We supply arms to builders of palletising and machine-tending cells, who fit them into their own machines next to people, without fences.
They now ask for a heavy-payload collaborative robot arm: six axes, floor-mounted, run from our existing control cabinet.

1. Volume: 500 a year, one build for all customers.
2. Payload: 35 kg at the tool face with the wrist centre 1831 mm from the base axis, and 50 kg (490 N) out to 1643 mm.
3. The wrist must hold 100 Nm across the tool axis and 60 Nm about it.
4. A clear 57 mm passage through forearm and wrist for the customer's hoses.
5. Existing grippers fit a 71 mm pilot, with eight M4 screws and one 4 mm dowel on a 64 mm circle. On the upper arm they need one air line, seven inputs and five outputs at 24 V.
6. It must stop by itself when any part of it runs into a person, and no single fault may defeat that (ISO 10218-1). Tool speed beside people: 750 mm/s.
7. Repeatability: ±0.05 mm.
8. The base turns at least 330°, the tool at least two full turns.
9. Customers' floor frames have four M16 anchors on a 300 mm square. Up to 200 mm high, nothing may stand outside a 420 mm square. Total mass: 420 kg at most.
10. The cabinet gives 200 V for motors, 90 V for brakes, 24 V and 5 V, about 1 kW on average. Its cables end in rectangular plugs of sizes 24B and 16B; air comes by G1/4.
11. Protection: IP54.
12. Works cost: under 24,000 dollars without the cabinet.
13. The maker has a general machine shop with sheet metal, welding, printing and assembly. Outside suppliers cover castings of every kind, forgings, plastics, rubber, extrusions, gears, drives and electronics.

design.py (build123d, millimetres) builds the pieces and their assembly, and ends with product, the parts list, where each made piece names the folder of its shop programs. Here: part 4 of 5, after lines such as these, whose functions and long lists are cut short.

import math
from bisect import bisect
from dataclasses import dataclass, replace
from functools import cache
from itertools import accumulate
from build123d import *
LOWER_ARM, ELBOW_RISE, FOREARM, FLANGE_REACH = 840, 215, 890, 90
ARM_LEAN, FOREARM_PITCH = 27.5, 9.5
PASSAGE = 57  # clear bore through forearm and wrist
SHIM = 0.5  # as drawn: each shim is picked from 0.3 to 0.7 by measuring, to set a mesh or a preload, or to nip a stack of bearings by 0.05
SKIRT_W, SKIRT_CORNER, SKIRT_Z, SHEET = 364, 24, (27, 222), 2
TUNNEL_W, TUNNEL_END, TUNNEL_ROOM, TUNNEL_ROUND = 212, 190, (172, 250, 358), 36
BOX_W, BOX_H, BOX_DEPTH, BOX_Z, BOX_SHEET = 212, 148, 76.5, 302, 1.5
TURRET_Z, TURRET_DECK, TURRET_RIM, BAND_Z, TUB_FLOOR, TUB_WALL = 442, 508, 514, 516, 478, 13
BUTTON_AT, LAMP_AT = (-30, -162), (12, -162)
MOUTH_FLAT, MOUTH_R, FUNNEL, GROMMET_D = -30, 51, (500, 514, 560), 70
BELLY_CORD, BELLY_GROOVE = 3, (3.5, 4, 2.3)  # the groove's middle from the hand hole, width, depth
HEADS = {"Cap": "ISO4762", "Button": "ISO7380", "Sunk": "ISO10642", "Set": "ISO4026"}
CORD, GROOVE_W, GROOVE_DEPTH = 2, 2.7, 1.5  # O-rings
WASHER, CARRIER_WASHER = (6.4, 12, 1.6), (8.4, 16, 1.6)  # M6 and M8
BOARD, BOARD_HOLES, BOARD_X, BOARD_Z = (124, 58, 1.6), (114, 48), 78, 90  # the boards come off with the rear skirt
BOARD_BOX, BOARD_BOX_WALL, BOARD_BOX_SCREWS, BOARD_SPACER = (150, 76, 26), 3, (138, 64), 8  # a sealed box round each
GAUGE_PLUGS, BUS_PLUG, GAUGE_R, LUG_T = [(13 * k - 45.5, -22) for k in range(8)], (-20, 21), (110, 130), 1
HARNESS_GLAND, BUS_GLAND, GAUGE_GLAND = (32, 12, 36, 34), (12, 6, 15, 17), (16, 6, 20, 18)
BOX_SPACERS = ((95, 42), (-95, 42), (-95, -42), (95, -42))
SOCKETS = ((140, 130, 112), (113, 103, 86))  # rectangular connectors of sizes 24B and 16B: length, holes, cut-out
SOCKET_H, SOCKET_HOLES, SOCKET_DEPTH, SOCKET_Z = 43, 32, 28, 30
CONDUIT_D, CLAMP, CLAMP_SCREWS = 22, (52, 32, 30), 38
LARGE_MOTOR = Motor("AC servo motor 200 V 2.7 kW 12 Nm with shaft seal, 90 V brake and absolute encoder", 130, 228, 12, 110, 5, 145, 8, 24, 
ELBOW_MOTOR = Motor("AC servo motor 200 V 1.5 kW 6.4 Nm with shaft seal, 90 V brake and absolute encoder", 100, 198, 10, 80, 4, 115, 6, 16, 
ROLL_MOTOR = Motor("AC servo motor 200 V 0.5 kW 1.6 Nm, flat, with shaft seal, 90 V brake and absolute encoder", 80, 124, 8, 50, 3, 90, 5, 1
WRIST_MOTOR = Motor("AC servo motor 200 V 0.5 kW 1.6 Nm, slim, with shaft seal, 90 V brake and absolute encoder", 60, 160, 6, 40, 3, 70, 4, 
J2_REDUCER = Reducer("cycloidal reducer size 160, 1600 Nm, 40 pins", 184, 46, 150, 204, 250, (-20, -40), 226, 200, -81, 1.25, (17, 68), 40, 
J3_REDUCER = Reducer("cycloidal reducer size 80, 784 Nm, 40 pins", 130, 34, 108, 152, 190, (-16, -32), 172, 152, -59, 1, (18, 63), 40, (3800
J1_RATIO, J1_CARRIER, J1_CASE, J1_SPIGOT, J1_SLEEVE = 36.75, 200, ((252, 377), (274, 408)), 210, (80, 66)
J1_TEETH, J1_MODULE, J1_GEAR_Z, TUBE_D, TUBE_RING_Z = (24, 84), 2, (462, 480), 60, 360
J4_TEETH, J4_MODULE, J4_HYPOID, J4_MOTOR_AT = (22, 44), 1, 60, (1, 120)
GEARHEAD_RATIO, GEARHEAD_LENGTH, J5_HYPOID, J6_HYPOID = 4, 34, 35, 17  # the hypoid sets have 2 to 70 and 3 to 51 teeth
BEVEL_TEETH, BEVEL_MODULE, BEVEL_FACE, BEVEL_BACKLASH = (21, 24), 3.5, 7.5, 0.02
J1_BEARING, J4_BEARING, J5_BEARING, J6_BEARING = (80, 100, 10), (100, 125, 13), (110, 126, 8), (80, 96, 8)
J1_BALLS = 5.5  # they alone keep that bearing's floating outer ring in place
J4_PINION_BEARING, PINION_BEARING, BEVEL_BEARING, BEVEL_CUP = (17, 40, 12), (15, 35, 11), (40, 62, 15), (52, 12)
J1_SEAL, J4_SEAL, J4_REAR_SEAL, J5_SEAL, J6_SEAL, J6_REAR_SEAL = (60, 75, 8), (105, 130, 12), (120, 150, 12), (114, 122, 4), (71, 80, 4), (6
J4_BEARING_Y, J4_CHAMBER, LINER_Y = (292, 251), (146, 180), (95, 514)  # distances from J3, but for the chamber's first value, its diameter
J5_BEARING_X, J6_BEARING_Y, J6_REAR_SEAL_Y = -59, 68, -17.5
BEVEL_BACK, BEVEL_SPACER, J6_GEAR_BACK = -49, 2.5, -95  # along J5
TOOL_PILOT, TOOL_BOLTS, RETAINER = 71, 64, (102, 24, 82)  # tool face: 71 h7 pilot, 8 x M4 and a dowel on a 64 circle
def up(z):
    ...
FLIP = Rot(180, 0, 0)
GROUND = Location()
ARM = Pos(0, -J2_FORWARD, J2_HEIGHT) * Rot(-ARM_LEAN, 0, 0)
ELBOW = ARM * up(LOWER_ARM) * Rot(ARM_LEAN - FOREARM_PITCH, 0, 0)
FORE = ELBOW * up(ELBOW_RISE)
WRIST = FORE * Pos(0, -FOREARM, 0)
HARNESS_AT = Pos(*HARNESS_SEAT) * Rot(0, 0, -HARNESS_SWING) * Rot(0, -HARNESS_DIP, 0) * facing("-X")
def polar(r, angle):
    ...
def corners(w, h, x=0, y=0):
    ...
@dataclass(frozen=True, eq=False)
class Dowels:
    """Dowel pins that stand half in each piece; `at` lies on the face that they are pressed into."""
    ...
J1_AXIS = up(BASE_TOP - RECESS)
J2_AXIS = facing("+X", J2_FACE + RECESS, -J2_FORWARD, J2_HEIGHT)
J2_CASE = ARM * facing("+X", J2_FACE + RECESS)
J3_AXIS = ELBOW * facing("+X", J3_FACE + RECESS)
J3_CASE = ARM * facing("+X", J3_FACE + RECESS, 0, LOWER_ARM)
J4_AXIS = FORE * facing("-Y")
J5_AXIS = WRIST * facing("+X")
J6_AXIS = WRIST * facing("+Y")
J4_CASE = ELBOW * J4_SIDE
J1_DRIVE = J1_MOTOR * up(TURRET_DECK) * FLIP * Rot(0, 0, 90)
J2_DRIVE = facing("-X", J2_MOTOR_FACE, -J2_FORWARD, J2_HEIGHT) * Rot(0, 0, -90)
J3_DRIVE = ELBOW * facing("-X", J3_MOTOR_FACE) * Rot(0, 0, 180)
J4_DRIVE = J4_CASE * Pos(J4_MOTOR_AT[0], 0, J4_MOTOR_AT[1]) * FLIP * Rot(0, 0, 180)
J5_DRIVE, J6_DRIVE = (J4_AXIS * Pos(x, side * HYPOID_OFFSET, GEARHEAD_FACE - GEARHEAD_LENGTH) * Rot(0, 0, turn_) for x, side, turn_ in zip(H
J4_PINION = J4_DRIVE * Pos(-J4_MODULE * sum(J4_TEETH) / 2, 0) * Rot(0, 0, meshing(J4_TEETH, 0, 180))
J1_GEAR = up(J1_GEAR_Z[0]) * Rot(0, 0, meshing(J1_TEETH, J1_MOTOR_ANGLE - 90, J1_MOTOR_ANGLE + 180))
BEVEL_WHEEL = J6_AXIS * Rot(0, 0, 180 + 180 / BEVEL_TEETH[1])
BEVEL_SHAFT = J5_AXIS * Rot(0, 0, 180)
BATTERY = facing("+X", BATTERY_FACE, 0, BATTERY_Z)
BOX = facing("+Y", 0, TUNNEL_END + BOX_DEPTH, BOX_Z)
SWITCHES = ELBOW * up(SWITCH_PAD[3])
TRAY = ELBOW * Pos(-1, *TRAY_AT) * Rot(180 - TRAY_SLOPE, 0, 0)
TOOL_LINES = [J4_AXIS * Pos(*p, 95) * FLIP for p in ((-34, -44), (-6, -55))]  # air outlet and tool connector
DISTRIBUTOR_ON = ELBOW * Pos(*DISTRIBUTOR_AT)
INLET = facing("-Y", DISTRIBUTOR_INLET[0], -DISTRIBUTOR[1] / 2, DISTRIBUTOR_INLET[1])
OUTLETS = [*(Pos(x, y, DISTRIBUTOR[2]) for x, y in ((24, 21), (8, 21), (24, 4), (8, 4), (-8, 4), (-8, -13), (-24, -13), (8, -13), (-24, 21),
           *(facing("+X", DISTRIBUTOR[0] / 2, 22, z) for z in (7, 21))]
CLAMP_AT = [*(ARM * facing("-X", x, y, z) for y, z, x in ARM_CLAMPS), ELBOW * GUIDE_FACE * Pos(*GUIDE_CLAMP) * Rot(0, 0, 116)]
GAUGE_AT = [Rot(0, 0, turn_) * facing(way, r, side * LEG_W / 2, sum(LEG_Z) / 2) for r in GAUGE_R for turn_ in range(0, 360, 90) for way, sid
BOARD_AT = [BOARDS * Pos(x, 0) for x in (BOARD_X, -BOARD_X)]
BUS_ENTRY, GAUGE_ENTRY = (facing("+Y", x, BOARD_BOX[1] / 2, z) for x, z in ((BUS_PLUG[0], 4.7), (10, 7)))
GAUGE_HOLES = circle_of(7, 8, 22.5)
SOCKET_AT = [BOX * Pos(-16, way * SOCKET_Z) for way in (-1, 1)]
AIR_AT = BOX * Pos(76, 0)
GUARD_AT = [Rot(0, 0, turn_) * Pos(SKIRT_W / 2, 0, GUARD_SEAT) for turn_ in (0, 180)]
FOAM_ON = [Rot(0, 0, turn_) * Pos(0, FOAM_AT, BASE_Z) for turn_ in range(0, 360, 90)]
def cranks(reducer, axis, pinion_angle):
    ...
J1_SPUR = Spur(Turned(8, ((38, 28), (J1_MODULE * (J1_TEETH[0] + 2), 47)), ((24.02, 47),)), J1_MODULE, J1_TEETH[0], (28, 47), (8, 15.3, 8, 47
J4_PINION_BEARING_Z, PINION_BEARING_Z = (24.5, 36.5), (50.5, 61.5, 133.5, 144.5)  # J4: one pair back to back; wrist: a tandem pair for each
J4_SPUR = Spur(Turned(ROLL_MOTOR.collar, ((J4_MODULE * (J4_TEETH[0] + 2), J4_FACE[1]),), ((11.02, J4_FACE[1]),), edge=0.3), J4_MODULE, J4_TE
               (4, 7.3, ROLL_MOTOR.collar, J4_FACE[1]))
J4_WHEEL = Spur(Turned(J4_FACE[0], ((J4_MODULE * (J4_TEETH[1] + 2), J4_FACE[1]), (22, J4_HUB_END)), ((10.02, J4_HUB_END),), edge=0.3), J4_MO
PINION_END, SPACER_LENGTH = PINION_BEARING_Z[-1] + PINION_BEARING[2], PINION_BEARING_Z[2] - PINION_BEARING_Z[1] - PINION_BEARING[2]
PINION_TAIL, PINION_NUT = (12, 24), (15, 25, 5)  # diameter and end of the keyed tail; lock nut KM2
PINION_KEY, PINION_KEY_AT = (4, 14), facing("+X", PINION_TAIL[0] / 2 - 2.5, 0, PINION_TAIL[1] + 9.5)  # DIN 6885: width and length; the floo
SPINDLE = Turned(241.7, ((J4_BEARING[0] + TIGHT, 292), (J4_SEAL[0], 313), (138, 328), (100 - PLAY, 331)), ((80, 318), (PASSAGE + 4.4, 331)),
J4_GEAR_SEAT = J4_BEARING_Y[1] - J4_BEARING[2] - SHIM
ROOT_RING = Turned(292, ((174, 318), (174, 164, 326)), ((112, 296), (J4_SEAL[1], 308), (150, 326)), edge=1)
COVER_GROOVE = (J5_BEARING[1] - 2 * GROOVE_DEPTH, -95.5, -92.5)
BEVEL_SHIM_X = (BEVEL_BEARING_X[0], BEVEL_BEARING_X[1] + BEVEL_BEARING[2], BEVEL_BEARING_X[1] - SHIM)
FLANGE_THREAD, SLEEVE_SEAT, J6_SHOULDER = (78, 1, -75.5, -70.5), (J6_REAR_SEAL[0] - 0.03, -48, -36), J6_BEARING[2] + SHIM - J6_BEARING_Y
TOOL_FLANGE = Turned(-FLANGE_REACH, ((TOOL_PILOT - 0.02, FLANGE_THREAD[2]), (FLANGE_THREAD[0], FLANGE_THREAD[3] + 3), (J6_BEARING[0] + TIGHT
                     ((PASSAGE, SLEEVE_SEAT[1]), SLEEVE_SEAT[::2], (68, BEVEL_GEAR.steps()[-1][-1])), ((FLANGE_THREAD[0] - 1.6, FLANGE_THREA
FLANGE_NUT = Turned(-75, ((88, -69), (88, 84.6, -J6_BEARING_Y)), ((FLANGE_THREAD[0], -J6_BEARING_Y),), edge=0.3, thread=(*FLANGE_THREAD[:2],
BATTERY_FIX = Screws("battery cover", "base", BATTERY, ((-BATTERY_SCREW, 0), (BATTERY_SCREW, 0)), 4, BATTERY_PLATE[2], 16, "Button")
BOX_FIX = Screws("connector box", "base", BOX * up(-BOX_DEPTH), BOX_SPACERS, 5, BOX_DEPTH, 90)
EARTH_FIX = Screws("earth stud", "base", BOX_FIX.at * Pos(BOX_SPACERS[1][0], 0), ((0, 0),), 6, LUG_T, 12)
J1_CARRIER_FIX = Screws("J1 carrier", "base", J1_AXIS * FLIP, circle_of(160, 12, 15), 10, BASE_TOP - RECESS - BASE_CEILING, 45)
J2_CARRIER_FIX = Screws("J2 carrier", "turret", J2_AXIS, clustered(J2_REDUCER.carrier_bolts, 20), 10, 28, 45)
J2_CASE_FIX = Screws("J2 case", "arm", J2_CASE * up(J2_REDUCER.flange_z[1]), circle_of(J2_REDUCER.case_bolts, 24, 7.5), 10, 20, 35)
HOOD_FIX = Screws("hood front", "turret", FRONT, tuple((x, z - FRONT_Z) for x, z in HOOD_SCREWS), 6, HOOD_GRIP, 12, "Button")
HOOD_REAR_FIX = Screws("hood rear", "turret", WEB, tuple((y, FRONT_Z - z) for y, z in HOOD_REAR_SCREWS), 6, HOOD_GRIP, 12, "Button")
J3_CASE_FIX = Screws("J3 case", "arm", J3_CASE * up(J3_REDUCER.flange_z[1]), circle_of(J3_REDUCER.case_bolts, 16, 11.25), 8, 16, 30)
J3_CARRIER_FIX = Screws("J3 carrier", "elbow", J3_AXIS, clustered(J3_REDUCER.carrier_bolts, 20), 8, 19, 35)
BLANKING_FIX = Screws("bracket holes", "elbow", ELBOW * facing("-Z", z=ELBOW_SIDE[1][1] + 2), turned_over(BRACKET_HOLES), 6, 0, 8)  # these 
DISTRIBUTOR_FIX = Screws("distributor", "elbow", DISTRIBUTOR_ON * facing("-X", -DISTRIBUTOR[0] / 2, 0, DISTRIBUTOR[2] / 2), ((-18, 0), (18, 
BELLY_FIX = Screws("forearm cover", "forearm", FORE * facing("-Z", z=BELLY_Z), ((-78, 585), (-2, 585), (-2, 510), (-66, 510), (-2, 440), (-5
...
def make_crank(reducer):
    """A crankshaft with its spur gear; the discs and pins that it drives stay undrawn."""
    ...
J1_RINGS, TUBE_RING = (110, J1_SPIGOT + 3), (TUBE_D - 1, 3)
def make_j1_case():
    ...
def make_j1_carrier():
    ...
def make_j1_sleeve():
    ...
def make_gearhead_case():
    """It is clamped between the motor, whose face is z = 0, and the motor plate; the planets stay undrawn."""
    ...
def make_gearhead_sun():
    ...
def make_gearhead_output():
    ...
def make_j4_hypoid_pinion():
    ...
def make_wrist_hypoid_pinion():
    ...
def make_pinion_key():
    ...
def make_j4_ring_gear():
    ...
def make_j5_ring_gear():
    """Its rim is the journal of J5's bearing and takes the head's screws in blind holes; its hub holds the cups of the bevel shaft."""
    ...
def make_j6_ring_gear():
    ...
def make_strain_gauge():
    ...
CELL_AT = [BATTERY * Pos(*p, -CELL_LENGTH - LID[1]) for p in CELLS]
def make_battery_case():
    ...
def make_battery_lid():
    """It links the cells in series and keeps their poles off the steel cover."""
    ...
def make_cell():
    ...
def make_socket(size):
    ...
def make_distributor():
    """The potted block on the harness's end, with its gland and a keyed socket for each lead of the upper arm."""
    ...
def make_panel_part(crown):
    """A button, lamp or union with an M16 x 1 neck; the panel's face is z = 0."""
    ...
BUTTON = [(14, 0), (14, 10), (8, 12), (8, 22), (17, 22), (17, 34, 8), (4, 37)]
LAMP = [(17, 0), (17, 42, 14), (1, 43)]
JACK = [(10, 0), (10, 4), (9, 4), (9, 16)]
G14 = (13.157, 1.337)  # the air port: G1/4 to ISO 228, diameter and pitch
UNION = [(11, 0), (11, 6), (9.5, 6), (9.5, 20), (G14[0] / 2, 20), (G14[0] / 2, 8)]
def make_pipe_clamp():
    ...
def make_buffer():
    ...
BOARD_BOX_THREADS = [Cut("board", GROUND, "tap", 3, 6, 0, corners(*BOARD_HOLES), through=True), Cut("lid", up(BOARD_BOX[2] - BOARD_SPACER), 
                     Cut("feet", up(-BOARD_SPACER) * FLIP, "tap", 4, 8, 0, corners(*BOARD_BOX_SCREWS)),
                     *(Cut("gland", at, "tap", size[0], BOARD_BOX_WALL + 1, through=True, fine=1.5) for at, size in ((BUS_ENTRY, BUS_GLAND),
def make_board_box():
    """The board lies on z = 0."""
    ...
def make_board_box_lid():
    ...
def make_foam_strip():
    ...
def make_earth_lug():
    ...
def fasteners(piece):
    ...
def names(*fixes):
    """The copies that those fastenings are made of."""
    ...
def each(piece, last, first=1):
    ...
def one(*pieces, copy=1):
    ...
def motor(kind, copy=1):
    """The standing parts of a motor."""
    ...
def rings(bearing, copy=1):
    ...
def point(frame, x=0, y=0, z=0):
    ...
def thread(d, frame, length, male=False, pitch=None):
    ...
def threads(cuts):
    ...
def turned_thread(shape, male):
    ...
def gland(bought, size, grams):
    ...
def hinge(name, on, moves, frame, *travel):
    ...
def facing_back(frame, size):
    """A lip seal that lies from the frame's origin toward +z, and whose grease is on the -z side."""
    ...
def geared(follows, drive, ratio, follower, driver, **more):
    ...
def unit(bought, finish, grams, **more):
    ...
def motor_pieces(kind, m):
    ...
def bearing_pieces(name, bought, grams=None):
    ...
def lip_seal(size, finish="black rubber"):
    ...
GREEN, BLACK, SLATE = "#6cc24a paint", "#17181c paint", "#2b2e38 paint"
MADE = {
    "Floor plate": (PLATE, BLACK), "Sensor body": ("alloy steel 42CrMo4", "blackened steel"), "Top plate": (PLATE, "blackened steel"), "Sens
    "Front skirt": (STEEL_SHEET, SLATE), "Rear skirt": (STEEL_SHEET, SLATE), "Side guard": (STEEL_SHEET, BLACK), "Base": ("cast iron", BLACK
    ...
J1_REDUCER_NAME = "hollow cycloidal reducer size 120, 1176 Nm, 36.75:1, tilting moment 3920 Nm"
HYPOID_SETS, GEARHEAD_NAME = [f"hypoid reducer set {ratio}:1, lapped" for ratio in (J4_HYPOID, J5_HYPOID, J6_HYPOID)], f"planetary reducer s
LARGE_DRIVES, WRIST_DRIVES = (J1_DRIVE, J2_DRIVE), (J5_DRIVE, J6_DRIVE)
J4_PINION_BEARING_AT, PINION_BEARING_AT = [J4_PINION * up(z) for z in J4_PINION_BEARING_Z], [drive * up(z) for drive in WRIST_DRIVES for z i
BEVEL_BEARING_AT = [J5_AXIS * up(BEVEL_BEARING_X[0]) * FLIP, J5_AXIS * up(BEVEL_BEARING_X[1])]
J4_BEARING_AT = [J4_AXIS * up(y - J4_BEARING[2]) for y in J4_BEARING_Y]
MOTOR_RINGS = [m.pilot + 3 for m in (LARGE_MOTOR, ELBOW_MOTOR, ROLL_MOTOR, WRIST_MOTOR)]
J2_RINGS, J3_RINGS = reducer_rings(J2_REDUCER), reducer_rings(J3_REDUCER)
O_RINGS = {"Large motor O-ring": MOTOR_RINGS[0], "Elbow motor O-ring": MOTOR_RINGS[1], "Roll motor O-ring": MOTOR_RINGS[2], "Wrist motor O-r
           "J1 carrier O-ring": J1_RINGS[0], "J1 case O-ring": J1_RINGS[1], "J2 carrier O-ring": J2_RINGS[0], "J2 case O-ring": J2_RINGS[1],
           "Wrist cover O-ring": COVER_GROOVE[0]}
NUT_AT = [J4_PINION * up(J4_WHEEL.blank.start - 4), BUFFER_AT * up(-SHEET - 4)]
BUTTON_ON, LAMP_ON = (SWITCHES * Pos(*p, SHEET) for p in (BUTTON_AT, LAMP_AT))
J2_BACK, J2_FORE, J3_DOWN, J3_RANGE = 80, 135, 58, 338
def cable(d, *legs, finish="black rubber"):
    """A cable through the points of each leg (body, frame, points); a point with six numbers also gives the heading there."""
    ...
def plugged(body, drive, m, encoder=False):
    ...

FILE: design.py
def riser(start, x, y):
    """From the connector box through the base and up the J1 tube, in which it twists."""
    return ("base", GROUND, (*start, 0, -1, 0), (start[0] * 0.8, 150, 290 + y), (x, y + 48, 282 + y / 2, 0, -1, 0), (x, y, 335, 0, 0, 1)), ("turret", GROUND, (x, y, 510, 0, 0, 1))


def outlet(k):
    return "elbow", DISTRIBUTOR_ON * OUTLETS[k], (0, 0, 6, 0, 0, 1)


def rolling_loop(y, angle):
    """One of the four wrist leads, which are laced into a band: along the wall of J4's rear chamber, back in a U, round the liner and on through the spindle.
    J4's 200 degrees each way roll the U by 64, so 70 degrees lie on the wall and at least 137 on the liner; the lacing is left out"""
    def along(r, a, sense):
        return (*polar(r, a), y, *polar(sense, a + 90), 0)

    inner, outer, u_turn = PASSAGE / 2 + 5.5, 72, 370
    tip = Vector(*polar((inner + outer) / 2, u_turn)) + Vector(*polar((outer - inner) / 2, u_turn + 90))
    wraps = [along(inner, u_turn + (angle + 38 - u_turn) * k / 4, -1) for k in range(5)]
    return (("elbow", J4_AXIS, (12, -108, y, 0, 1, 0), *(along(outer, a, 1) for a in (300, 335, u_turn)), (tip.X, tip.Y, y, *polar(-1, u_turn), 0)),
            ("forearm", J4_AXIS, *wraps, (*polar(CABLE_WAY_R, angle), y + 25, 0, 0, 1), (*polar(CABLE_WAY_R, angle), 340, 0, 0, 1)))


def gauge_lead(k):
    """From a gauge through the sensor's bore, out by a rear window and down into its board's box."""
    (channel, plug), (u, v) = divmod(k, 8), GAUGE_HOLES[k % 8]
    side, board, (x, y) = 1 - 2 * channel, BOARD_AT[channel], GAUGE_PLUGS[plug]
    return cable(2, ("base", GAUGE_AT[k], (0, 0, 1, 0, 0, 1), (-12, 0, 13 + 4 * channel, -1, 0, 0), (70 - GAUGE_R[channel], 0, 13 + 4 * channel, -1, 0, 0)),
                 ("base", GROUND, (side * 52 + u, 62, 90 + v, side, 1, 0), (side * 100 + u, 112, 96 + v, 0, 1, 0), (side * 100 + u, 132 - v, 150, 0, 0, 1)),
                 ("base", board * GAUGE_ENTRY, (u, v, 24, 0, 0, -1), (u, v, -8, 0, 0, -1)), ("base", board, (x, y + 10, 12, 0, -1, 0), (x, y, BOARD[2], 0, 0, -1)))


PINS_Y = TUNNEL_END + BOX_DEPTH - 14  # behind the two connectors
BREAK_OUT = "turret", HARNESS_AT, (0, 0, -26, 0, 0, 1)  # here the harness's sheath ends, and its cores go on in three bundles

if __name__ == "__main__":
    guard, board, board_box, lid, gauge, foam, clinch_nut, cell, clamp = (make() for make in (
        make_side_guard, make_sensor_board, make_board_box, make_board_box_lid, make_strain_gauge, make_foam_strip, make_clinch_nut, make_cell, make_pipe_clamp))
    gearhead, sun, output, spacer, outer_spacer, lock_nut = (make() for make in (make_gearhead_case, make_gearhead_sun, make_gearhead_output, make_pinion_spacer, make_outer_spacer, make_lock_nut))
    assembly = Compound(children=[
        GROUND * make_floor_plate(),  # Floor plate-1
        SENSOR_AT * make_sensor_body(),  # Sensor body-1
        *[at * gauge for at in GAUGE_AT],  # Strain gauge
        *[at * board_box for at in BOARD_AT],  # Board box
        *[at * up(BOARD_BOX[2] - BOARD_SPACER) * lid for at in BOARD_AT],  # Board box lid
        *[at * BUS_ENTRY * make_gland(BUS_GLAND, 6) for at in BOARD_AT],  # Bus gland
        *[at * GAUGE_ENTRY * make_gland(GAUGE_GLAND, 2, GAUGE_HOLES) for at in BOARD_AT],  # Gauge gland
        *[at * board for at in BOARD_AT],  # Sensor board
        TOP_AT * make_top_plate(),  # Top plate-1
        *[at * foam for at in FOAM_ON],  # Foam strip
        GROUND * make_front_skirt(),  # Front skirt-1
        GROUND * make_rear_skirt(),  # Rear skirt-1
        *[at * guard for at in GUARD_AT],  # Side guard
        *[at * clinch_nut for at in CLINCH_AT],  # Clinch nut
        GROUND * make_base(),  # Base-1
        BOX * make_connector_box(),  # Connector box-1
        *[BOX_FIX.at * Pos(*p) * make_ring(5.3, 10, BOX_DEPTH - BOX_SHEET) for p in BOX_SPACERS],  # Box spacer
        SOCKET_AT[0] * make_socket(SOCKETS[0]),  # Power connector-1
        SOCKET_AT[1] * make_socket(SOCKETS[1]),  # Signal connector-1
        EARTH_FIX.at * make_earth_lug(),  # Earth lug-1
        *[at * make_panel_part(UNION) for at in (AIR_AT, TOOL_LINES[0])],  # Air union
        TOOL_LINES[1] * make_panel_part(JACK),  # Tool connector-1
        BATTERY * make_battery_case(),  # Battery case-1
        *[at * cell for at in CELL_AT],  # Cell
        BATTERY * make_battery_lid(),  # Battery lid-1
        BATTERY * make_battery_cover(),  # Battery cover-1
        TUBE_AT * make_cable_tube(),  # Cable tube-1
        J1_AXIS * make_j1_carrier(),  # J1 reducer carrier-1
        J1_AXIS * make_j1_case(),  # J1 reducer case-1
        J1_GEAR * make_j1_sleeve(),  # J1 reducer input-1
        J1_GEAR * make_j1_centre_gear(),  # J1 centre gear-1
        up(J1_GEAR_Z[1]) * make_bearing_ring(J1_BEARING, False, J1_BALLS),  # J1 gear bearing inner ring-1
        up(J1_GEAR_Z[1]) * make_bearing_ring(J1_BEARING, True, J1_BALLS),  # J1 gear bearing outer ring-1
        facing_back(up(J1_GEAR_Z[1] + J1_BEARING[2] + 1), J1_SEAL),  # J1 seal-1
        o_ring_at(J1_AXIS, 0, -1) * make_o_ring(J1_RINGS[0]),  # J1 carrier O-ring-1
        up(TUBE_RING_Z) * make_o_ring(*TUBE_RING),  # Tube O-ring-1
        o_ring_at(GROUND, TURRET_Z, 1) * make_o_ring(J1_RINGS[1]),  # J1 case O-ring-1
        GROUND * make_turret(),  # Turret-1
        HARNESS_AT * make_gland(HARNESS_GLAND, CONDUIT_D),  # Harness gland-1
        *[at * make_stator(LARGE_MOTOR) for at in LARGE_DRIVES],  # Large motor stator
        *[at * make_rotor(LARGE_MOTOR) for at in LARGE_DRIVES],  # Large motor rotor
        *[at * make_brake(LARGE_MOTOR) for at in LARGE_DRIVES],  # Large motor brake
        *[at * make_encoder(LARGE_MOTOR) for at in LARGE_DRIVES],  # Large motor encoder
        *[o_ring_at(at, 0, 1) * make_o_ring(MOTOR_RINGS[0]) for at in LARGE_DRIVES],  # Large motor O-ring
        J1_DRIVE * make_j1_pinion(),  # J1 pinion-1
        J1_DRIVE * up(J1_SPUR.face[1]) * make_ring(9, 28, 3),  # J1 end washer-1
        J2_DRIVE * make_j2_pinion(),  # J2 pinion-1
        J2_AXIS * make_reducer_carrier(J2_REDUCER, J2_AXIS, J2_CARRIER_FIX, J2_PIN),  # J2 reducer carrier-1
        *[at * make_crank(J2_REDUCER) for at in cranks(J2_REDUCER, J2_AXIS, 90)],  # J2 reducer crank
        J2_CASE * make_reducer_case(J2_REDUCER, J2_CASE, J2_CASE_FIX),  # J2 reducer case-1
        o_ring_at(J2_AXIS, 0, 1) * make_o_ring(J2_RINGS[0]),  # J2 carrier O-ring-1
        o_ring_at(J2_CASE, J2_REDUCER.flange_z[1], -1) * make_o_ring(J2_RINGS[1]),  # J2 case O-ring-1
        GROUND * make_hood_band(),  # Hood band-1
        GROUND * make_hood(),  # Hood-1
        ARM * make_lower_arm(),  # Lower arm-1
        *[at * clamp for at in CLAMP_AT],  # Pipe clamp
        J3_CASE * make_reducer_case(J3_REDUCER, J3_CASE, J3_CASE_FIX),  # J3 reducer case-1
        J3_AXIS * make_reducer_carrier(J3_REDUCER, J3_AXIS, J3_CARRIER_FIX, J3_PIN),  # J3 reducer carrier-1
        *[at * make_crank(J3_REDUCER) for at in cranks(J3_REDUCER, J3_AXIS, 180)],  # J3 reducer crank
        o_ring_at(J3_AXIS, 0, 1) * make_o_ring(J3_RINGS[0]),  # J3 carrier O-ring-1
        o_ring_at(J3_CASE, J3_REDUCER.flange_z[1], -1) * make_o_ring(J3_RINGS[1]),  # J3 case O-ring-1
        ELBOW * make_elbow_housing(),  # Elbow housing-1
        *[at * up(-CARRIER_WASHER[2]) * make_ring(*CARRIER_WASHER) for at in J3_CARRIER_FIX.places],  # Carrier washer
        DISTRIBUTOR_ON * make_distributor(),  # Distributor-1
        J3_DRIVE * make_stator(ELBOW_MOTOR),  # Elbow motor stator-1
        J3_DRIVE * make_rotor(ELBOW_MOTOR),  # Elbow motor rotor-1
        J3_DRIVE * make_brake(ELBOW_MOTOR),  # Elbow motor brake-1
        J3_DRIVE * make_encoder(ELBOW_MOTOR),  # Elbow motor encoder-1
        o_ring_at(J3_DRIVE, 0, 1) * make_o_ring(MOTOR_RINGS[1]),  # Elbow motor O-ring-1
        J3_DRIVE * make_j3_pinion(),  # J3 pinion-1
        ELBOW * make_j3_motor_cover(),  # J3 motor cover-1
        ELBOW * make_cable_guide(),  # Cable guide-1
        TRAY * make_cable_tray(),  # Cable tray-1
        BUFFER_AT * make_buffer(),  # Buffer-1
        SWITCHES * make_switch_plate(),  # Switch plate-1
        BUTTON_ON * make_panel_part(BUTTON),  # Red button-1
        LAMP_ON * make_panel_part(LAMP),  # Lamp-1
        *[at * up(-sheet - 8) * make_nut(16, 24, 8) for at, sheet in ((AIR_AT, BOX_SHEET), (BUTTON_ON, SHEET), (LAMP_ON, SHEET), *((at, 4) for at in TOOL_LINES))],  # Panel nut
        J4_CASE_AT * make_j4_gear_case(),  # J4 gear case-1
        J4_DRIVE * make_stator(ROLL_MOTOR),  # Roll motor stator-1
        J4_DRIVE * make_rotor(ROLL_MOTOR),  # Roll motor rotor-1
        J4_DRIVE * make_brake(ROLL_MOTOR),  # Roll motor brake-1
        J4_DRIVE * make_encoder(ROLL_MOTOR),  # Roll motor encoder-1
        o_ring_at(J4_DRIVE, 0, 1) * make_o_ring(MOTOR_RINGS[2]),  # Roll motor O-ring-1
        J4_DRIVE * make_j4_pinion(),  # J4 pinion-1
        *[at * up(-WASHER[2]) * make_ring(*WASHER) for at in HOOD_FIX.places + HOOD_REAR_FIX.places],  # Hood washer
        J4_DRIVE * up(J4_SPUR.face[1]) * make_ring(4.3, 15, 1.2),  # J4 end washer-1
        J4_PINION * make_j4_wheel(),  # J4 wheel-1
        J4_PINION * make_j4_hypoid_pinion(),  # J4 hypoid pinion-1
        *[at * up(z) * make_ring(28, J4_PINION_BEARING[1] - 0.1, SHIM) for at, z in zip(J4_PINION_BEARING_AT, (-SHIM, J4_PINION_BEARING[2]))],  # J4 pinion shim
        *[at * make_bearing_ring(J4_PINION_BEARING, False) for at in J4_PINION_BEARING_AT],  # J4 pinion bearing inner ring
        *[at * make_bearing_ring(J4_PINION_BEARING, True) for at in J4_PINION_BEARING_AT],  # J4 pinion bearing outer ring
        ELBOW * J4_PINION_SEAT * make_bearing_cap(),  # Bearing cap-1
        J4_AXIS * make_j4_ring_gear(),  # J4 ring gear-1
        J4_AXIS * up(J4_GEAR_SEAT) * make_j4_gear_shim(),  # J4 gear shim-1
        J4_AXIS * up(SPINDLE.start - SHIM) * make_j4_preload_shim(),  # J4 preload shim-1
        *[at * make_bearing_ring(PINION_BEARING, False) for at in PINION_BEARING_AT],  # Pinion bearing inner ring
        *[at * make_bearing_ring(PINION_BEARING, True) for at in PINION_BEARING_AT],  # Pinion bearing outer ring
        *[at * up(z) * make_ring(25, PINION_BEARING[1] - 0.1, SHIM) for at in WRIST_DRIVES for z in (PINION_BEARING_Z[0] - SHIM, PINION_END)],  # Pinion shim
        *[at * lock_nut for at in PINION_BEARING_AT[::4]],  # Pinion nut
        *[at * PINION_KEY_AT * make_pinion_key() for at in WRIST_DRIVES],  # Pinion key
        *[at * make_nut(8, 13, 4) for at in NUT_AT],  # Thin nut
        J4_CASE * make_j4_motor_cover(),  # J4 motor cover-1
        *[at * make_bearing_ring(J4_BEARING, False) for at in J4_BEARING_AT],  # J4 bearing inner ring
        *[at * make_bearing_ring(J4_BEARING, True) for at in J4_BEARING_AT],  # J4 bearing outer ring
        J4_AXIS * make_root_ring(),  # Root ring-1
        facing_back(J4_AXIS * up(ROOT_RING.inside[0][1]), J4_SEAL),  # J4 front seal-1
        J4_AXIS * up(J4_CHAMBER[1] - J4_REAR_SEAL[2]) * make_lip_seal(J4_REAR_SEAL),  # J4 rear seal-1
        J4_AXIS * make_rear_cover(),  # Rear cover-1
        J4_AXIS * make_j4_spindle(),  # J4 spindle-1
        J4_AXIS * up(LINER_Y[0]) * make_liner(),  # Liner-1
        J4_AXIS * up(FUNNEL[0]) * make_ring(PASSAGE + 1.5, GROMMET_D, FUNNEL[1] - FUNNEL[0] - 2),  # Liner grommet-1
        J4_AXIS * up(SPINDLE.inside[0][1] - CABLE_SEAL[2]) * make_cable_seal(),  # Cable seal-1
        FORE * make_forearm(),  # Forearm-1
        BELLY_FIX.at * up(BELLY_CORD / 2 - BELLY_GROOVE[2]) * make_cover_o_ring(),  # Cover O-ring-1
        BELLY_FIX.at * make_forearm_cover(),  # Forearm cover-1
        JOINT * make_motor_plate(),  # Motor plate-1
        *[at * make_stator(WRIST_MOTOR) for at in WRIST_DRIVES],  # Wrist motor stator
        *[at * make_rotor(WRIST_MOTOR) for at in WRIST_DRIVES],  # Wrist motor rotor
        *[at * make_brake(WRIST_MOTOR) for at in WRIST_DRIVES],  # Wrist motor brake
        *[at * make_encoder(WRIST_MOTOR) for at in WRIST_DRIVES],  # Wrist motor encoder
        *[o_ring_at(at, z, 1) * make_o_ring(MOTOR_RINGS[3]) for z in (0, GEARHEAD_LENGTH) for at in WRIST_DRIVES],  # Wrist motor O-ring
        *[at * gearhead for at in WRIST_DRIVES],  # Gearhead case
        *[at * sun for at in WRIST_DRIVES],  # Gearhead sun
        *[at * output for at in WRIST_DRIVES],  # Gearhead output
        WRIST * make_wrist_case(),  # Wrist case-1
        *[at * up(PINION_BEARING[2]) * spacer for at in PINION_BEARING_AT[1::4]],  # Pinion spacer
        *[at * up(PINION_BEARING[2]) * outer_spacer for at in PINION_BEARING_AT[1::4]],  # Outer spacer
        J5_DRIVE * make_wrist_hypoid_pinion(),  # J5 hypoid pinion-1
        J6_DRIVE * make_wrist_hypoid_pinion(),  # J6 hypoid pinion-1
        J5_AXIS * make_j5_ring_gear(),  # J5 ring gear-1
        BEVEL_SHAFT * make_j6_ring_gear(),  # J6 ring gear-1
        J5_AXIS * up(J5_BEARING_X - J5_BEARING[2]) * make_bearing_ring(J5_BEARING, False),  # J5 bearing inner ring-1
        J5_AXIS * up(J5_BEARING_X - J5_BEARING[2]) * make_bearing_ring(J5_BEARING, True),  # J5 bearing outer ring-1
        J5_AXIS * up(J5_BEARING_X) * make_j5_shim(),  # J5 shim-1
        J5_AXIS * make_j5_seal_ring(),  # J5 seal ring-1
        facing_back(J5_AXIS * up(J5_BEARING_X + SHIM), J5_SEAL),  # J5 seal-1
        BEVEL_SHAFT * make_bevel_shaft(),  # Bevel shaft-1
        *[at * make_taper_ring(False) for at in BEVEL_BEARING_AT],  # Bevel bearing inner ring
        *[at * make_taper_ring(True) for at in BEVEL_BEARING_AT],  # Bevel bearing outer ring
        *[J5_AXIS * up(x) * make_ring(BEVEL_BEARING[0] + 0.1, 50, SHIM) for x in BEVEL_SHIM_X],  # Shim
        J5_AXIS * up(BEVEL_SHIM_X[1] + SHIM) * make_ring(BEVEL_BEARING[0] + 0.1, 50, BEVEL_SPACER),  # Bevel spacer-1
        J5_AXIS * make_wrist_cover(),  # Wrist cover-1
        J5_AXIS * up(sum(COVER_GROOVE[1:]) / 2) * make_o_ring(O_RINGS["Wrist cover O-ring"]),  # Wrist cover O-ring-1
        WRIST * make_wrist_head(),  # Wrist head-1
        facing_back(J6_AXIS * up(J6_REAR_SEAL_Y - J6_REAR_SEAL[2]), J6_REAR_SEAL),  # J6 rear seal-1
        BEVEL_WHEEL * make_tool_flange(),  # Tool flange-1
        J6_AXIS * make_flange_sleeve(),  # Flange sleeve-1
        J6_AXIS * up(J6_SHOULDER - SHIM) * make_j6_shim(),  # J6 shim-1
        J6_AXIS * up(-J6_BEARING_Y) * make_bearing_ring(J6_BEARING, False),  # J6 bearing inner ring-1
        J6_AXIS * up(-J6_BEARING_Y) * make_bearing_ring(J6_BEARING, True),  # J6 bearing outer ring-1
        J6_AXIS * make_flange_nut(),  # Flange nut-1
        J6_AXIS * make_retainer(),  # Retainer-1
        J6_AXIS * up(0.5 - RETAINER[2]) * make_lip_seal(J6_SEAL),  # J6 seal-1
        *fasteners("Button screw M4x8"),  # Button screw M4x8
        *fasteners("Button screw M4x10"),  # Button screw M4x10
        *fasteners("Button screw M4x12"),  # Button screw M4x12
        *fasteners("Button screw M4x16"),  # Button screw M4x16
        *fasteners("Button screw M5x8"),  # Button screw M5x8
        *fasteners("Button screw M5x12"),  # Button screw M5x12
        *fasteners("Button screw M5x16"),  # Button screw M5x16
        *fasteners("Button screw M5x25"),  # Button screw M5x25
        *fasteners("Button screw M6x12"),  # Button screw M6x12
        *fasteners("Button screw M8x20"),  # Button screw M8x20
        *fasteners("Cap screw M3x6"),  # Cap screw M3x6
        *fasteners("Cap screw M4x8"),  # Cap screw M4x8
        *fasteners("Cap screw M4x10"),  # Cap screw M4x10
        *fasteners("Cap screw M4x20"),  # Cap screw M4x20
        *fasteners("Cap screw M4x30"),  # Cap screw M4x30
        *fasteners("Cap screw M4x50"),  # Cap screw M4x50
        *fasteners("Cap screw M5x8"),  # Cap screw M5x8
        *fasteners("Cap screw M5x12"),  # Cap screw M5x12
        *fasteners("Cap screw M5x16"),  # Cap screw M5x16
        *fasteners("Cap screw M5x30"),  # Cap screw M5x30
        *fasteners("Cap screw M5x35"),  # Cap screw M5x35
        *fasteners("Cap screw M5x40"),  # Cap screw M5x40
        *fasteners("Cap screw M5x80"),  # Cap screw M5x80
        *fasteners("Cap screw M5x90"),  # Cap screw M5x90
        *fasteners("Cap screw M6x8"),  # Cap screw M6x8
        *fasteners("Cap screw M6x12"),  # Cap screw M6x12
        *fasteners("Cap screw M6x16"),  # Cap screw M6x16
        *fasteners("Cap screw M6x20"),  # Cap screw M6x20
        *fasteners("Cap screw M8x8"),  # Cap screw M8x8
        *fasteners("Cap screw M8x25"),  # Cap screw M8x25
        *fasteners("Cap screw M8x30"),  # Cap screw M8x30
        *fasteners("Cap screw M8x35"),  # Cap screw M8x35
        *fasteners("Cap screw M8x100"),  # Cap screw M8x100
        *fasteners("Cap screw M10x35"),  # Cap screw M10x35
        *fasteners("Cap screw M10x45"),  # Cap screw M10x45
        *fasteners("Cap screw M10x70"),  # Cap screw M10x70
        *fasteners("Cap screw M12x40"),  # Cap screw M12x40
        *fasteners("Cap screw M12x45"),  # Cap screw M12x45
        *fasteners("Cap screw M16x40"),  # Cap screw M16x40
        *fasteners("Set screw M8x8"),  # Set screw M8x8
        *fasteners("Set screw M12x12"),  # Set screw M12x12
        *fasteners("Dowel 4x20"),  # Dowel 4x20
        *fasteners("Dowel 5x12"),  # Dowel 5x12
        *fasteners("Dowel 6x16"),  # Dowel 6x16
        *fasteners("Dowel 8x20"),  # Dowel 8x20
        *fasteners("Dowel 10x24"),  # Dowel 10x24
    ])

    product = {
        "name": "Six-axis collaborative robot arm, 35 kg payload",
        "yearly": 500,
        "pieces": {
            **{name: {"folder": name.lower().replace(" ", "_"), "material": material, "finish": finish} for name, (material, finish) in MADE.items()},

            **{fix.piece: {"bought": f"ISO2338 {fix.d}x{fix.length}"} if isinstance(fix, Dowels) else {"bought": f"{HEADS[fix.head]} M{fix.size}x{fix.length}", "finish": "blackened steel"} for fix in FASTENINGS},
            **{fix.piece: {"bought": f"{HEADS[fix.head]} M{fix.size}x{fix.length}", "finish": "zinc steel"} for fix in (BATTERY_FIX, BLANKING_FIX)},
            **{name: {"folder": name.lower().replace(" ", "_"), "material": MADE[name][0], "finish": MADE[name][1], "threads": turned_thread(shape, male)}
               for name, shape, male in (("Tool flange", TOOL_FLANGE, True), ("Flange nut", FLANGE_NUT, False))},
            **{name: {"bought": f"ORING {bore}x{CORD}", "material": "rubber NBR"} for name, bore in O_RINGS.items()},
            **motor_pieces("Large", LARGE_MOTOR), **motor_pieces("Elbow", ELBOW_MOTOR), **motor_pieces("Roll", ROLL_MOTOR), **motor_pieces("Wrist", WRIST_MOTOR),
            "J1 reducer carrier": unit(J1_REDUCER_NAME, "steel", 12500, threads=threads(J1_CARRIER_FIX.tapped(J1_AXIS))),
            "J1 reducer case": unit(J1_REDUCER_NAME, BLACK, 12000),
            "J1 reducer input": unit(J1_REDUCER_NAME, "steel", 1300),
            "J2 reducer case": unit(J2_REDUCER.name, GREEN, J2_REDUCER.grams[0]),
            "J2 reducer carrier": unit(J2_REDUCER.name, "steel", J2_REDUCER.grams[1], threads=threads(J2_CARRIER_FIX.tapped(J2_AXIS))),
            "J2 reducer crank": unit(J2_REDUCER.name, "steel", J2_REDUCER.grams[2]),
            "J3 reducer case": unit(J3_REDUCER.name, BLACK, J3_REDUCER.grams[0]),
            "J3 reducer carrier": unit(J3_REDUCER.name, "steel", J3_REDUCER.grams[1], threads=threads(J3_CARRIER_FIX.tapped(J3_AXIS))),
            "J3 reducer crank": unit(J3_REDUCER.name, "steel", J3_REDUCER.grams[2]),
            "J4 hypoid pinion": unit(HYPOID_SETS[0], "steel", 100, threads=[thread(8, up(J4_WHEEL.blank.start + 0.3), 5.3, True)]),
            **{f"J{4 + k} hypoid pinion": unit(HYPOID_SETS[k], "steel", 240, threads=[thread(PINION_NUT[0], up(PINION_BEARING_Z[0] + 0.3), 6.8, True, 1)]) for k in (1, 2)},
            **{f"Gearhead {part}": unit(GEARHEAD_NAME, finish, grams) for part, finish, grams in (("case", "aluminium", 390), ("sun", "steel", 30), ("output", "steel", 80))},
            "J4 ring gear": unit(HYPOID_SETS[0], "steel", 2650),
            "J5 ring gear": unit(HYPOID_SETS[1], "steel", 780, threads=threads(HEAD_FIX.tapped(J5_AXIS))),
            "J6 ring gear": unit(HYPOID_SETS[2], "steel", 530),
            **bearing_pieces("J1 gear bearing", "deep-groove ball bearing 6816, 80 x 100 x 10", 150),
            **bearing_pieces("J4 bearing", "angular-contact ball bearing 71820, 100 x 125 x 13", 310),
            **bearing_pieces("J5 bearing", "crossed-roller bearing RA11008, 110 x 126 x 8", 150),
            **bearing_pieces("J6 bearing", "crossed-roller bearing RA8008, 80 x 96 x 8", 110),
            **bearing_pieces("J4 pinion bearing", "angular-contact ball bearing 7203 B, 17 x 40 x 12, for mounting in sets", 65),
            **bearing_pieces("Pinion bearing", "angular-contact ball bearing 7202 B, 15 x 35 x 11, for mounting in sets", 45),
            **bearing_pieces("Bevel bearing", "taper roller bearing 32908, 40 x 62 x 15", 160),
            "J1 seal": lip_seal(J1_SEAL), "J4 front seal": lip_seal(J4_SEAL), "J4 rear seal": lip_seal(J4_REAR_SEAL), "J5 seal": lip_seal(J5_SEAL),
            "J6 seal": lip_seal(J6_SEAL, "#5a3a2c rubber"), "J6 rear seal": lip_seal(J6_REAR_SEAL),
            "Liner grommet": {"bought": "rubber sleeve grommet 58.5 x 70 x 12", "finish": "black rubber", "material": "rubber NBR"},
            "Harness gland": gland("18 to 25 mm, with strain relief", HARNESS_GLAND, 35), "Bus gland": gland("3 to 6.5 mm", BUS_GLAND, 4), "Gauge gland": gland("with a seal for 8 x 2 mm", GAUGE_GLAND, 7),
            "Distributor": {"bought": "potted distributor block with cable gland and twelve keyed M8, M12 and push-in sockets, IP67", "finish": "black plastic", "material": "PA6", "grams": 300,
                            "threads": threads(DISTRIBUTOR_FIX.tapped(DISTRIBUTOR_ON))},
            "Board box": {"bought": "die-cast enclosure 150 x 76 x 29, IP65", "finish": "grey paint", "material": "aluminium", "grams": 190, "threads": threads(BOARD_BOX_THREADS)},
            "Board box lid": {"bought": "lid of the die-cast enclosure, with its gasket", "finish": "grey paint", "material": "aluminium", "grams": 90},
            "Foam strip": {"bought": "self-adhesive closed-cell EPDM foam strip 18 x 9", "finish": "black rubber", "material": "EPDM foam", "grams": 5},
            "Cover O-ring": {"bought": "O-ring 91 x 3, laid in its groove", "finish": "black rubber", "material": "rubber NBR"},
            "Tube O-ring": {"bought": "ORING {}x{}".format(*TUBE_RING), "material": "rubber NBR"},
            "Shim": unit("shim ring DIN 988 40 x 50 x 0.5", "steel", 3), "Bevel spacer": unit("supporting ring DIN 988 40 x 50 x 2.5", "steel", 14),
            "Pinion shim": unit("shim ring DIN 988 25 x 35 x 0.5", "steel", 2), "J4 pinion shim": unit("shim ring DIN 988 28 x 40 x 0.5", "steel", 2.5),
            "Pinion nut": unit("lock nut KM2, M15 x 1", "steel", 10, threads=[thread(PINION_NUT[0], GROUND, PINION_NUT[2], pitch=1)]),
            "Pinion key": unit("parallel key DIN 6885 A 4 x 4 x 14", "steel", 1.7),
            "Carrier washer": {"bought": "ISO7089 M8", "finish": "blackened steel"},  # 300 HV
            "J1 end washer": unit("extra large washer ISO 7094 9 x 28 x 3", "blackened steel", 13),
            "Hood washer": {"bought": "ISO7089 M6", "finish": "blackened steel"},
            "J4 end washer": unit("fender washer 4.3 x 15 x 1.2", "blackened steel", 1),
            "Earth lug": {"bought": "serrated crimp ring terminal M6, 2.5 mm2, protective earth", "finish": "tin", "material": "copper", "grams": 2},
            "Box spacer": unit("spacer sleeve 5.3 x 10 x 75", "zinc steel", 34),
            "Thin nut": {"bought": "ISO4035 M8"}, "Panel nut": {"bought": "ISO4035 M16x1"}, "Clinch nut": {"bought": "CLINCH M5"},
            "Strain gauge": {"bought": "potted semiconductor strain gauge full bridge, 1000 ohm, gauge factor 130, temperature-compensated", "finish": "#c98a2b plastic", "material": "epoxy", "grams": 1},
            **{f"{use} connector": {"bought": f"keyed rectangular panel connector size {insert}", "finish": "grey paint", "material": "aluminium", "grams": grams,
                                    "threads": [thread(4, Pos(*p, 6), 6) for p in corners(size[1], SOCKET_HOLES)]}
               for use, size, grams, insert in zip(("Power", "Signal"), SOCKETS, (380, 260), (
                   "24B, modular: 9 poles of 40 A, 16 of 16 A, 12 of 10 A and earth, input 200 V", "16B, 72 poles, input 24 V 2 A and 5 V"))},
            "Air union": {"bought": "bulkhead union M16 x 1, G1/4 to 6 mm push-in, 10 bar", "finish": "nickel", "material": "brass", "grams": 50,
                          "threads": [thread(16, GROUND, 13, True, 1), thread(G14[0], up(20), 12, pitch=G14[1])]},
            "Tool connector": {"bought": "keyed round panel connector M16, 14 poles, 24 V 1 A", "finish": "nickel", "material": "brass", "grams": 30, "threads": [thread(16, GROUND, 13, True, 1)]},
            "Red button": {"bought": "mushroom stop button 16 mm, two break contacts, 24 V 1 A", "finish": "#d8281e plastic", "material": "PC", "grams": 30, "threads": [thread(16, GROUND, 13, True, 1)]},
            "Lamp": {"bought": "LED dome lamp 16 mm, 24 V 0.5 W", "finish": "#b4c8ee plastic", "material": "PC", "grams": 25, "threads": [thread(16, GROUND, 13, True, 1)]},
            "Battery case": {"bought": "panel battery case for four C cells, 6 V, with 0.5 A resettable fuse", "finish": "black plastic", "material": "ABS", "grams": 80},
            "Battery lid": {"bought": "contact lid of the panel battery case", "finish": "black plastic", "material": "ABS", "grams": 12},
            "Cell": unit("alkaline cell LR14, 1.5 V", "zinc steel", 68),
            "Pipe clamp": {"bought": "two-shell conduit clamp 22 mm for M5 screws", "finish": "black plastic", "material": "PA6", "grams": 40},
            "Buffer": {"bought": "rubber buffer 40 x 20 with M8 stud", "finish": "black rubber", "material": "rubber NR", "grams": 45, "threads": [thread(8, GROUND, 12, True)]}},
        "bodies": {body: copies + names(*(fix for fix in FASTENINGS if fix.body == body)) for body, copies in {
            "base": [],
            "turret": [*one("Turret", "J1 reducer case", "J1 case O-ring", "J1 gear bearing outer ring", "J1 seal", "J2 reducer carrier", "J2 carrier O-ring", "Hood", "Hood band", "Harness gland"),
                       *motor("Large"), *motor("Large", 2), *each("Large motor O-ring", 2), *each("Hood washer", 4)],
            "J1 input": one("J1 reducer input", "J1 centre gear", "J1 gear bearing inner ring"),
            "J1 rotor": one("Large motor rotor", "J1 pinion", "J1 end washer"),
            **{f"{joint} crank {k}": [f"{joint} reducer crank-{k}"] for joint in ("J2", "J3") for k in (1, 2, 3)},
            "J2 rotor": ["Large motor rotor-2", "J2 pinion-1"],
            "arm": [*one("Lower arm", "J2 reducer case", "J2 case O-ring", "J3 reducer case", "J3 case O-ring"), *each("Pipe clamp", 2)],
            "elbow": [*one("Elbow housing", "J3 reducer carrier", "J3 carrier O-ring", "Elbow motor O-ring", "J3 motor cover", "Cable guide", "Cable tray", "Buffer", "Switch plate", "Red button", "Lamp",
                           "J4 gear case", "Roll motor O-ring", "Bearing cap", "J4 motor cover", "Root ring", "J4 front seal", "J4 rear seal", "Rear cover", "Distributor"), *motor("Elbow"), *motor("Roll"),
                      *each("Carrier washer", 12), *each("J4 pinion shim", 2),
                      *each("Panel nut", 5, 2), "Air union-2", "Tool connector-1", *each("Clinch nut", 8, 5), *each("J4 pinion bearing outer ring", 2), *each("J4 bearing outer ring", 2), "Pipe clamp-3", "Thin nut-2"],
            "J3 rotor": one("Elbow motor rotor", "J3 pinion"),
            "J4 rotor": one("Roll motor rotor", "J4 pinion", "J4 end washer"),
            "J4 shaft": [*one("J4 hypoid pinion", "J4 wheel", "Thin nut"), *each("J4 pinion bearing inner ring", 2)],
            "forearm": [*one("Forearm", "J4 spindle", "J4 ring gear", "J4 gear shim", "J4 preload shim", "Liner", "Liner grommet", "Cover O-ring", "Forearm cover", "Motor plate", "Wrist case", "Wrist cover",
                             "Wrist cover O-ring", "J5 bearing outer ring", "J5 shim", "J5 seal"), *each("J4 bearing inner ring", 2), *motor("Wrist"), *motor("Wrist", 2), *each("Gearhead case", 2),
                        *each("Wrist motor O-ring", 4), *each("Pinion bearing outer ring", 8), *each("Outer spacer", 2), *each("Pinion shim", 4), "Cable seal-1"],
            **{f"J{4 + k} rotor": one("Wrist motor rotor", "Gearhead sun", copy=k) for k in (1, 2)},
            **{f"J{4 + k} shaft": [f"J{4 + k} hypoid pinion-1", *one("Gearhead output", "Pinion spacer", "Pinion nut", "Pinion key", copy=k), *each("Pinion bearing inner ring", 4 * k, 4 * k - 3)] for k in (1, 2)},
            "head": [*one("Wrist head", "J5 ring gear", "J5 bearing inner ring", "J5 seal ring", "J6 bearing outer ring", "J6 rear seal", "Retainer", "J6 seal"), *each("Bevel bearing outer ring", 2)],
            "bevel shaft": [*one("Bevel shaft", "J6 ring gear", "Bevel spacer"), *each("Bevel bearing inner ring", 2), *each("Shim", 3)],
            "flange": one("Tool flange", "Flange sleeve", "J6 shim", "J6 bearing inner ring", "Flange nut")}.items()},
        # Screws into metal and the nuts on the pinions and the flange are set with medium threadlocker, and those over a grease chamber are sealed under their heads.
        # The machined joints of root ring, J4 gear case, J4 spindle, motor plate, wrist case, seal ring and the retainer's spigot take anaerobic sealant,
        # and the connector box's seams and foot a bead of silicone; none of these films is a piece or a join here
        "joins": [
            *([gauge_, "Sensor body-1", "glue"] for gauge_ in each("Strain gauge", len(GAUGE_AT))), *([foam_, "Top plate-1", "glue"] for foam_ in each("Foam strip", 4)),
            *([nut, sheet, "press"] for nut, sheet in zip(each("Clinch nut", 8), ["Front skirt-1"] * 4 + ["Cable tray-1"] * 2 + ["Cable guide-1"] * 2)),
            *([pin, f"{seat_}-1", "press"] for pins, seat_ in ((SENSOR_PIN, "Floor plate"), (TOP_PIN, "Sensor body"), (BASE_PINS, "Top plate"), (J1_PIN, "J1 reducer carrier"), (J2_PIN, "J2 reducer carrier"),
                                                                 (J3_PIN, "J3 reducer carrier"), (SPINDLE_PIN, "Forearm"), (WRIST_PINS, "Forearm"),
                                                                 (J4_RING_PINS, "J4 spindle"), (HEAD_PINS, "J5 ring gear"), (J6_RING_PINS, "Bevel shaft")) for pin in names(pins)),
            *([*one(a, b), "press"] for a, b in (
                ("J1 seal", "Turret"), ("J4 front seal", "Root ring"), ("J4 rear seal", "Elbow housing"), ("J5 seal", "Wrist case"), ("J6 seal", "Retainer"), ("J6 rear seal", "Wrist head"),
                ("Liner grommet", "Forearm"), ("Liner", "Liner grommet"), ("Cable seal", "J4 spindle"), ("Liner", "Cable seal"),
                ("J1 gear bearing inner ring", "J1 reducer input"), ("Flange sleeve", "Tool flange"),
                ("J5 bearing inner ring", "J5 ring gear"), ("J5 bearing outer ring", "Wrist case"), ("J6 bearing inner ring", "Tool flange"), ("J6 bearing outer ring", "Wrist head"))),
            *([ring_, seat_, "press"] for k in (1, 2) for ring_, seat_ in zip(rings("Bevel bearing", k), one("Bevel shaft", "J5 ring gear"))),
            *([ring_, seat_, "press"] for k in (1, 2) for ring_, seat_ in zip(rings("J4 bearing", k), one("J4 spindle", "Elbow housing"))),
            *([ring_, "J4 hypoid pinion-1", "press"] for ring_ in each("J4 pinion bearing inner ring", 2)),
            *([ring_, f"J{4 + k} hypoid pinion-1", "press"] for k in (1, 2) for ring_ in (*each("Pinion bearing inner ring", 4 * k, 4 * k - 3), f"Pinion key-{k}"))],
        "joints": [
            hinge("J1", "base", "turret", J1_AXIS, -185, 185),
            hinge("J2", "turret", "arm", J2_AXIS, ARM_LEAN - J2_BACK, ARM_LEAN + J2_FORE),
            hinge("J3", "arm", "elbow", J3_AXIS, J3_DOWN + FOREARM_PITCH - J3_RANGE, J3_DOWN + FOREARM_PITCH),
            hinge("J4", "elbow", "forearm", J4_AXIS * up(J4_BEARING_Y[0]), -200, 200),
            hinge("J5", "forearm", "head", J5_AXIS * up(J5_BEARING_X), -140, 140),
            hinge("J6", "head", "flange", J6_AXIS * up(-J6_BEARING_Y), -450, 450),
            hinge("J1 input", "turret", "J1 input", J1_GEAR), hinge("J1 rotor", "turret", "J1 rotor", J1_DRIVE * FLIP),
            *(hinge(f"J2 crank {k}", "turret", f"J2 crank {k}", at * up(J2_REDUCER.end)) for k, at in enumerate(cranks(J2_REDUCER, J2_AXIS, 90), 1)),
            *(hinge(f"J3 crank {k}", "elbow", f"J3 crank {k}", at * up(J3_REDUCER.end)) for k, at in enumerate(cranks(J3_REDUCER, J3_AXIS, 180), 1)),
            hinge("J2 rotor", "turret", "J2 rotor", J2_DRIVE * FLIP), hinge("J3 rotor", "elbow", "J3 rotor", J3_DRIVE * FLIP),
            hinge("J4 shaft", "elbow", "J4 shaft", J4_PINION_BEARING_AT[1]), hinge("J4 rotor", "elbow", "J4 rotor", J4_DRIVE),
            hinge("J5 shaft", "forearm", "J5 shaft", PINION_BEARING_AT[0]), hinge("J5 rotor", "forearm", "J5 rotor", J5_DRIVE),
            hinge("bevel shaft", "head", "bevel shaft", J5_AXIS * up(BEVEL_SHIM_X[1])),
            hinge("J6 shaft", "forearm", "J6 shaft", PINION_BEARING_AT[4]), hinge("J6 rotor", "forearm", "J6 rotor", J6_DRIVE)],
        "couples": [
            geared("J1 input", "J1", J1_RATIO, "J1 reducer input-1", "J1 reducer carrier-1", unit=True),
            geared("J1 rotor", "J1 input", -J1_TEETH[1] / J1_TEETH[0], "J1 pinion-1", "J1 centre gear-1"),
            *(geared(f"{joint} crank {k}", joint, sign * reducer.pins, f"{joint} reducer crank-{k}", f"{joint} reducer case-1", unit=True)
              for joint, reducer, sign in (("J2", J2_REDUCER, 1), ("J3", J3_REDUCER, -1)) for k in (1, 2, 3)),
            *(geared(f"{joint} rotor", f"{joint} crank 1", -reducer.teeth[1] / reducer.teeth[0], f"{joint} pinion-1", f"{joint} reducer crank-1") for joint, reducer in (("J2", J2_REDUCER), ("J3", J3_REDUCER))),
            geared("J4 shaft", "J4", J4_HYPOID, "J4 hypoid pinion-1", "J4 ring gear-1", unit=True),
            geared("J4 rotor", "J4 shaft", -J4_TEETH[1] / J4_TEETH[0], "J4 pinion-1", "J4 wheel-1"),
            geared("J5 shaft", "J5", J5_HYPOID, "J5 hypoid pinion-1", "J5 ring gear-1", unit=True),
            geared("bevel shaft", "J6", -BEVEL_TEETH[1] / BEVEL_TEETH[0], "Bevel shaft-1", "Tool flange-1"),
            geared("J6 shaft", "bevel shaft", J6_HYPOID, "J6 hypoid pinion-1", "J6 ring gear-1", unit=True),
            *(geared(f"J{4 + k} rotor", f"J{4 + k} shaft", GEARHEAD_RATIO, f"Gearhead sun-{k}", f"Gearhead output-{k}", unit=True) for k in (1, 2))],
        # rated: at most the motor's torque x the ratio x 0.85 (0.8 through a hypoid set, 0.75 with the bevels), or the reducer's rating where that is less.
        # The speeds are what each motor and gear can turn at; the controller holds the tool to 750 mm/s, and the big axes' acceleration with it.
        "drives": [{"joint": joint, "by": one(f"{kind} motor stator", f"{kind} motor rotor", copy=copy), "rated": rated, "peak": peak, "speed": speed, "brake": True, **({"with": "J5"} if joint == "J6" else {})}
                   for joint, kind, copy, rated, peak, speed in (("J1", "Large", 1, 1176, 2940, 180), ("J2", "Large", 2, 1600, 4000, 150), ("J3", "Elbow", 1, 760, 1900, 200),
                                                                 ("J4", "Roll", 1, 150, 340, 245), ("J5", "Wrist", 1, 175, 340, 235), ("J6", "Wrist", 2, 75, 220, 400))],
        "tools": [{"on": "Tool flange-1", "at": point(J6_AXIS, z=-FLANGE_REACH), "payload_kg": 35}],
        # Rails, all fused in the controller's cabinet, through the two connectors on the box:
        #   200 V three-phase from the six-axis amplifier, upper connector: J1 and J2 motors 12 A (36 A peak) and J3 7 A (21 A) on its 40 A poles, J4 to J6 3 A (9 A) each on 16 A poles
        #   90 V from the amplifier's brake outputs, upper connector: six brakes, 0.4 A each, in their motors' cables
        #   5 V 2 A and serial lines, lower connector: six encoders; 6 V from the four cells keeps their counts without mains
        #   24 V 2 A, lower connector: the two sensor boards, the lamp, and 7 inputs and 5 outputs at the tool connector; each board reads all six forces from eight gauges of its own
        #   two 24 V stop channels, lower connector: each runs through one sensor board's relays and one contact of the red button; when either opens, the cabinet stops the arm
        #   protective earth, upper connector: to the stud on the base, and in each motor's cable to its frame, and so to turret, elbow and forearm
        #   air at 5 bar from the box's union to the union on the elbow
        "cables": [
            cable(10, *riser((-4, PINS_Y, 332), 14, 10), ("turret", GROUND, (40, 8, 556), (126, 8, 596), (166, 10, 693, 0, 0, 1)), plugged("turret", J1_DRIVE, LARGE_MOTOR)),  # J1 motor and brake
            cable(10, *riser((-16, PINS_Y, 332), 4, -16), ("turret", GROUND, (14, -4, 570), (60, 2, 670), (130, 0, 714, 1, 0, 0)), plugged("turret", J2_DRIVE, LARGE_MOTOR)),  # J2 motor and brake
            cable(6, *riser((0, PINS_Y, 272), 4, 0), ("turret", GROUND, (6, 8, 600), (6, 14, 730, 0, 0, 1)), plugged("turret", J1_DRIVE, LARGE_MOTOR, True)),  # J1 encoder
            cable(6, *riser((8, PINS_Y, 272), 18, -8), ("turret", GROUND, (44, -8, 546), (110, -16, 574), (169, -24, 610, 1, 0, 0)), plugged("turret", J2_DRIVE, LARGE_MOTOR, True)),  # J2 encoder
            cable(12, *riser((-32, PINS_Y, 332), -16, -4), ("turret", GROUND, (-14, 44, 560, 0, 1, 0)), BREAK_OUT),  # J3 to J6 motors and brakes: 24 cores
            cable(10, *riser((-10, PINS_Y, 272), -12, 12), ("turret", GROUND, (-12, 46, 548, 0, 1, 0)), BREAK_OUT),  # J3 to J6 encoders, button, lamp and tool lines: 44 thin cores
            cable(6, *riser((76, PINS_Y - 10, 302), 0, 19), ("turret", GROUND, (-12, 50, 538, 0, 1, 0)), BREAK_OUT, finish="blue plastic"),  # air
            # the same cores and the hose in one hybrid robot cable, which hangs in a loop beside J2 and swings in another beside J3
            cable(CONDUIT_D, BREAK_OUT, ("turret", HARNESS_AT, (0, 0, 36, 0, 0, 1)), ("turret", GROUND, (-169, 102, 480, -0.26, -0.42, -0.87), (-184, 17, 438, -0.25, -0.97, 0.2)),
                  ("arm", GROUND, (-217, -35, 488, -0.51, -0.18, 0.83), (-251, -8, 554, -0.2, 0.75, 0.64)), ("arm", CLAMP_AT[0], (0, 18, 16, 0, -1, 0), (0, -18, 16, 0, -1, 0)),
                  ("arm", ARM, (-268, 160, 300), (-268, 150, 500)), ("arm", CLAMP_AT[1], (0, 18, 16, 0, -1, 0), (0, -18, 16, 0, -1, 0)), ("arm", ARM, (-262, 26, 848, -0.1, -1, 0.2)),
                  ("elbow", ELBOW, (-231, -133, 21)), ("elbow", CLAMP_AT[2], (0, -16, 16, 0, 1, 0), (0, 16, 16, 0, 1, 0)), ("elbow", ELBOW, (4, -285, 70, 0.49, 0.7, -0.52)), ("elbow", DISTRIBUTOR_ON * INLET, (0, 0, 14, 0, 0, -1))),
            cable(8, outlet(10), ("elbow", ELBOW, (108, -112, 0, 1, 0, 0)), plugged("elbow", J3_DRIVE, ELBOW_MOTOR)),  # J3 motor and brake
            cable(5, outlet(11), ("elbow", ELBOW, (64, -104, 34), (100, -60, 36), (142, -36, 38, 1, 0, 0)), plugged("elbow", J3_DRIVE, ELBOW_MOTOR, True)),  # J3 encoder
            cable(6, outlet(4), ("elbow", ELBOW, (-4, -152, 110, 0, 0, 1), (-5, -152, 134, 0, 0, 1)),
                  ("elbow", J4_CASE, (33, 48, 60, 0, 0, 1), (33, 48, 124, 0, 0, 1), (35.5, 37.5, 176), (20, 34, 202), (-2, 37, 206), (-24, 28, 206), (-32.6, 11.2, 206, 0, -1, 0))),  # J4 motor and brake
            cable(5, outlet(5), ("elbow", ELBOW, (-10, -150, 110), (-5, -146, 134, 0, 0, 1)),
                  ("elbow", J4_CASE, (33, 54, 60, 0, 0, 1), (33, 52, 100, 0, 0, 1), (39, 37, 172), (32, 31, 214), (9, 30.4, 232, -1, 0, 0))),  # J4 encoder
            *(cable(4, outlet(k), ("elbow", ELBOW, (side * 14 - 4, -158, 104)), ("elbow", J4_AXIS, (side * 18 - 4, -72, 160), (side * 50, -36, 160), (side * 58, 10, 160), (x + side * 14, 48, 161)),
                    ("elbow", at, (0, 0, -24, 0, 0, 1))) for k, side, x, at in ((6, -1, BUTTON_AT[0], BUTTON_ON), (7, 1, LAMP_AT[0], LAMP_ON))),  # button and lamp
            *(cable(6, outlet(k), ("elbow", at, (0, 24, -46, 0, -1, 0), (0, 0, -24, 0, 0, 1)), finish=finish) for k, at, finish in zip((8, 9), TOOL_LINES, ("blue plastic", "black rubber"))),  # air and tool lines
            *(cable(WRIST_LEAD_D, outlet(k), *rolling_loop(y, angle), ("forearm", J4_AXIS, (*polar(48, angle), 410)), ("forearm", drive, (*socket_spot(WRIST_MOTOR, encoder)[:2], -176, 0, 0, 1)),
                    plugged("forearm", drive, WRIST_MOTOR, encoder)) for k, y, angle, drive, encoder in zip(
                (3, 2, 1, 0), (138, 131.7, 125.4, 119.1), CABLE_ANGLES, (J6_DRIVE, J6_DRIVE, J5_DRIVE, J5_DRIVE), (False, True, False, True))),  # J5 and J6
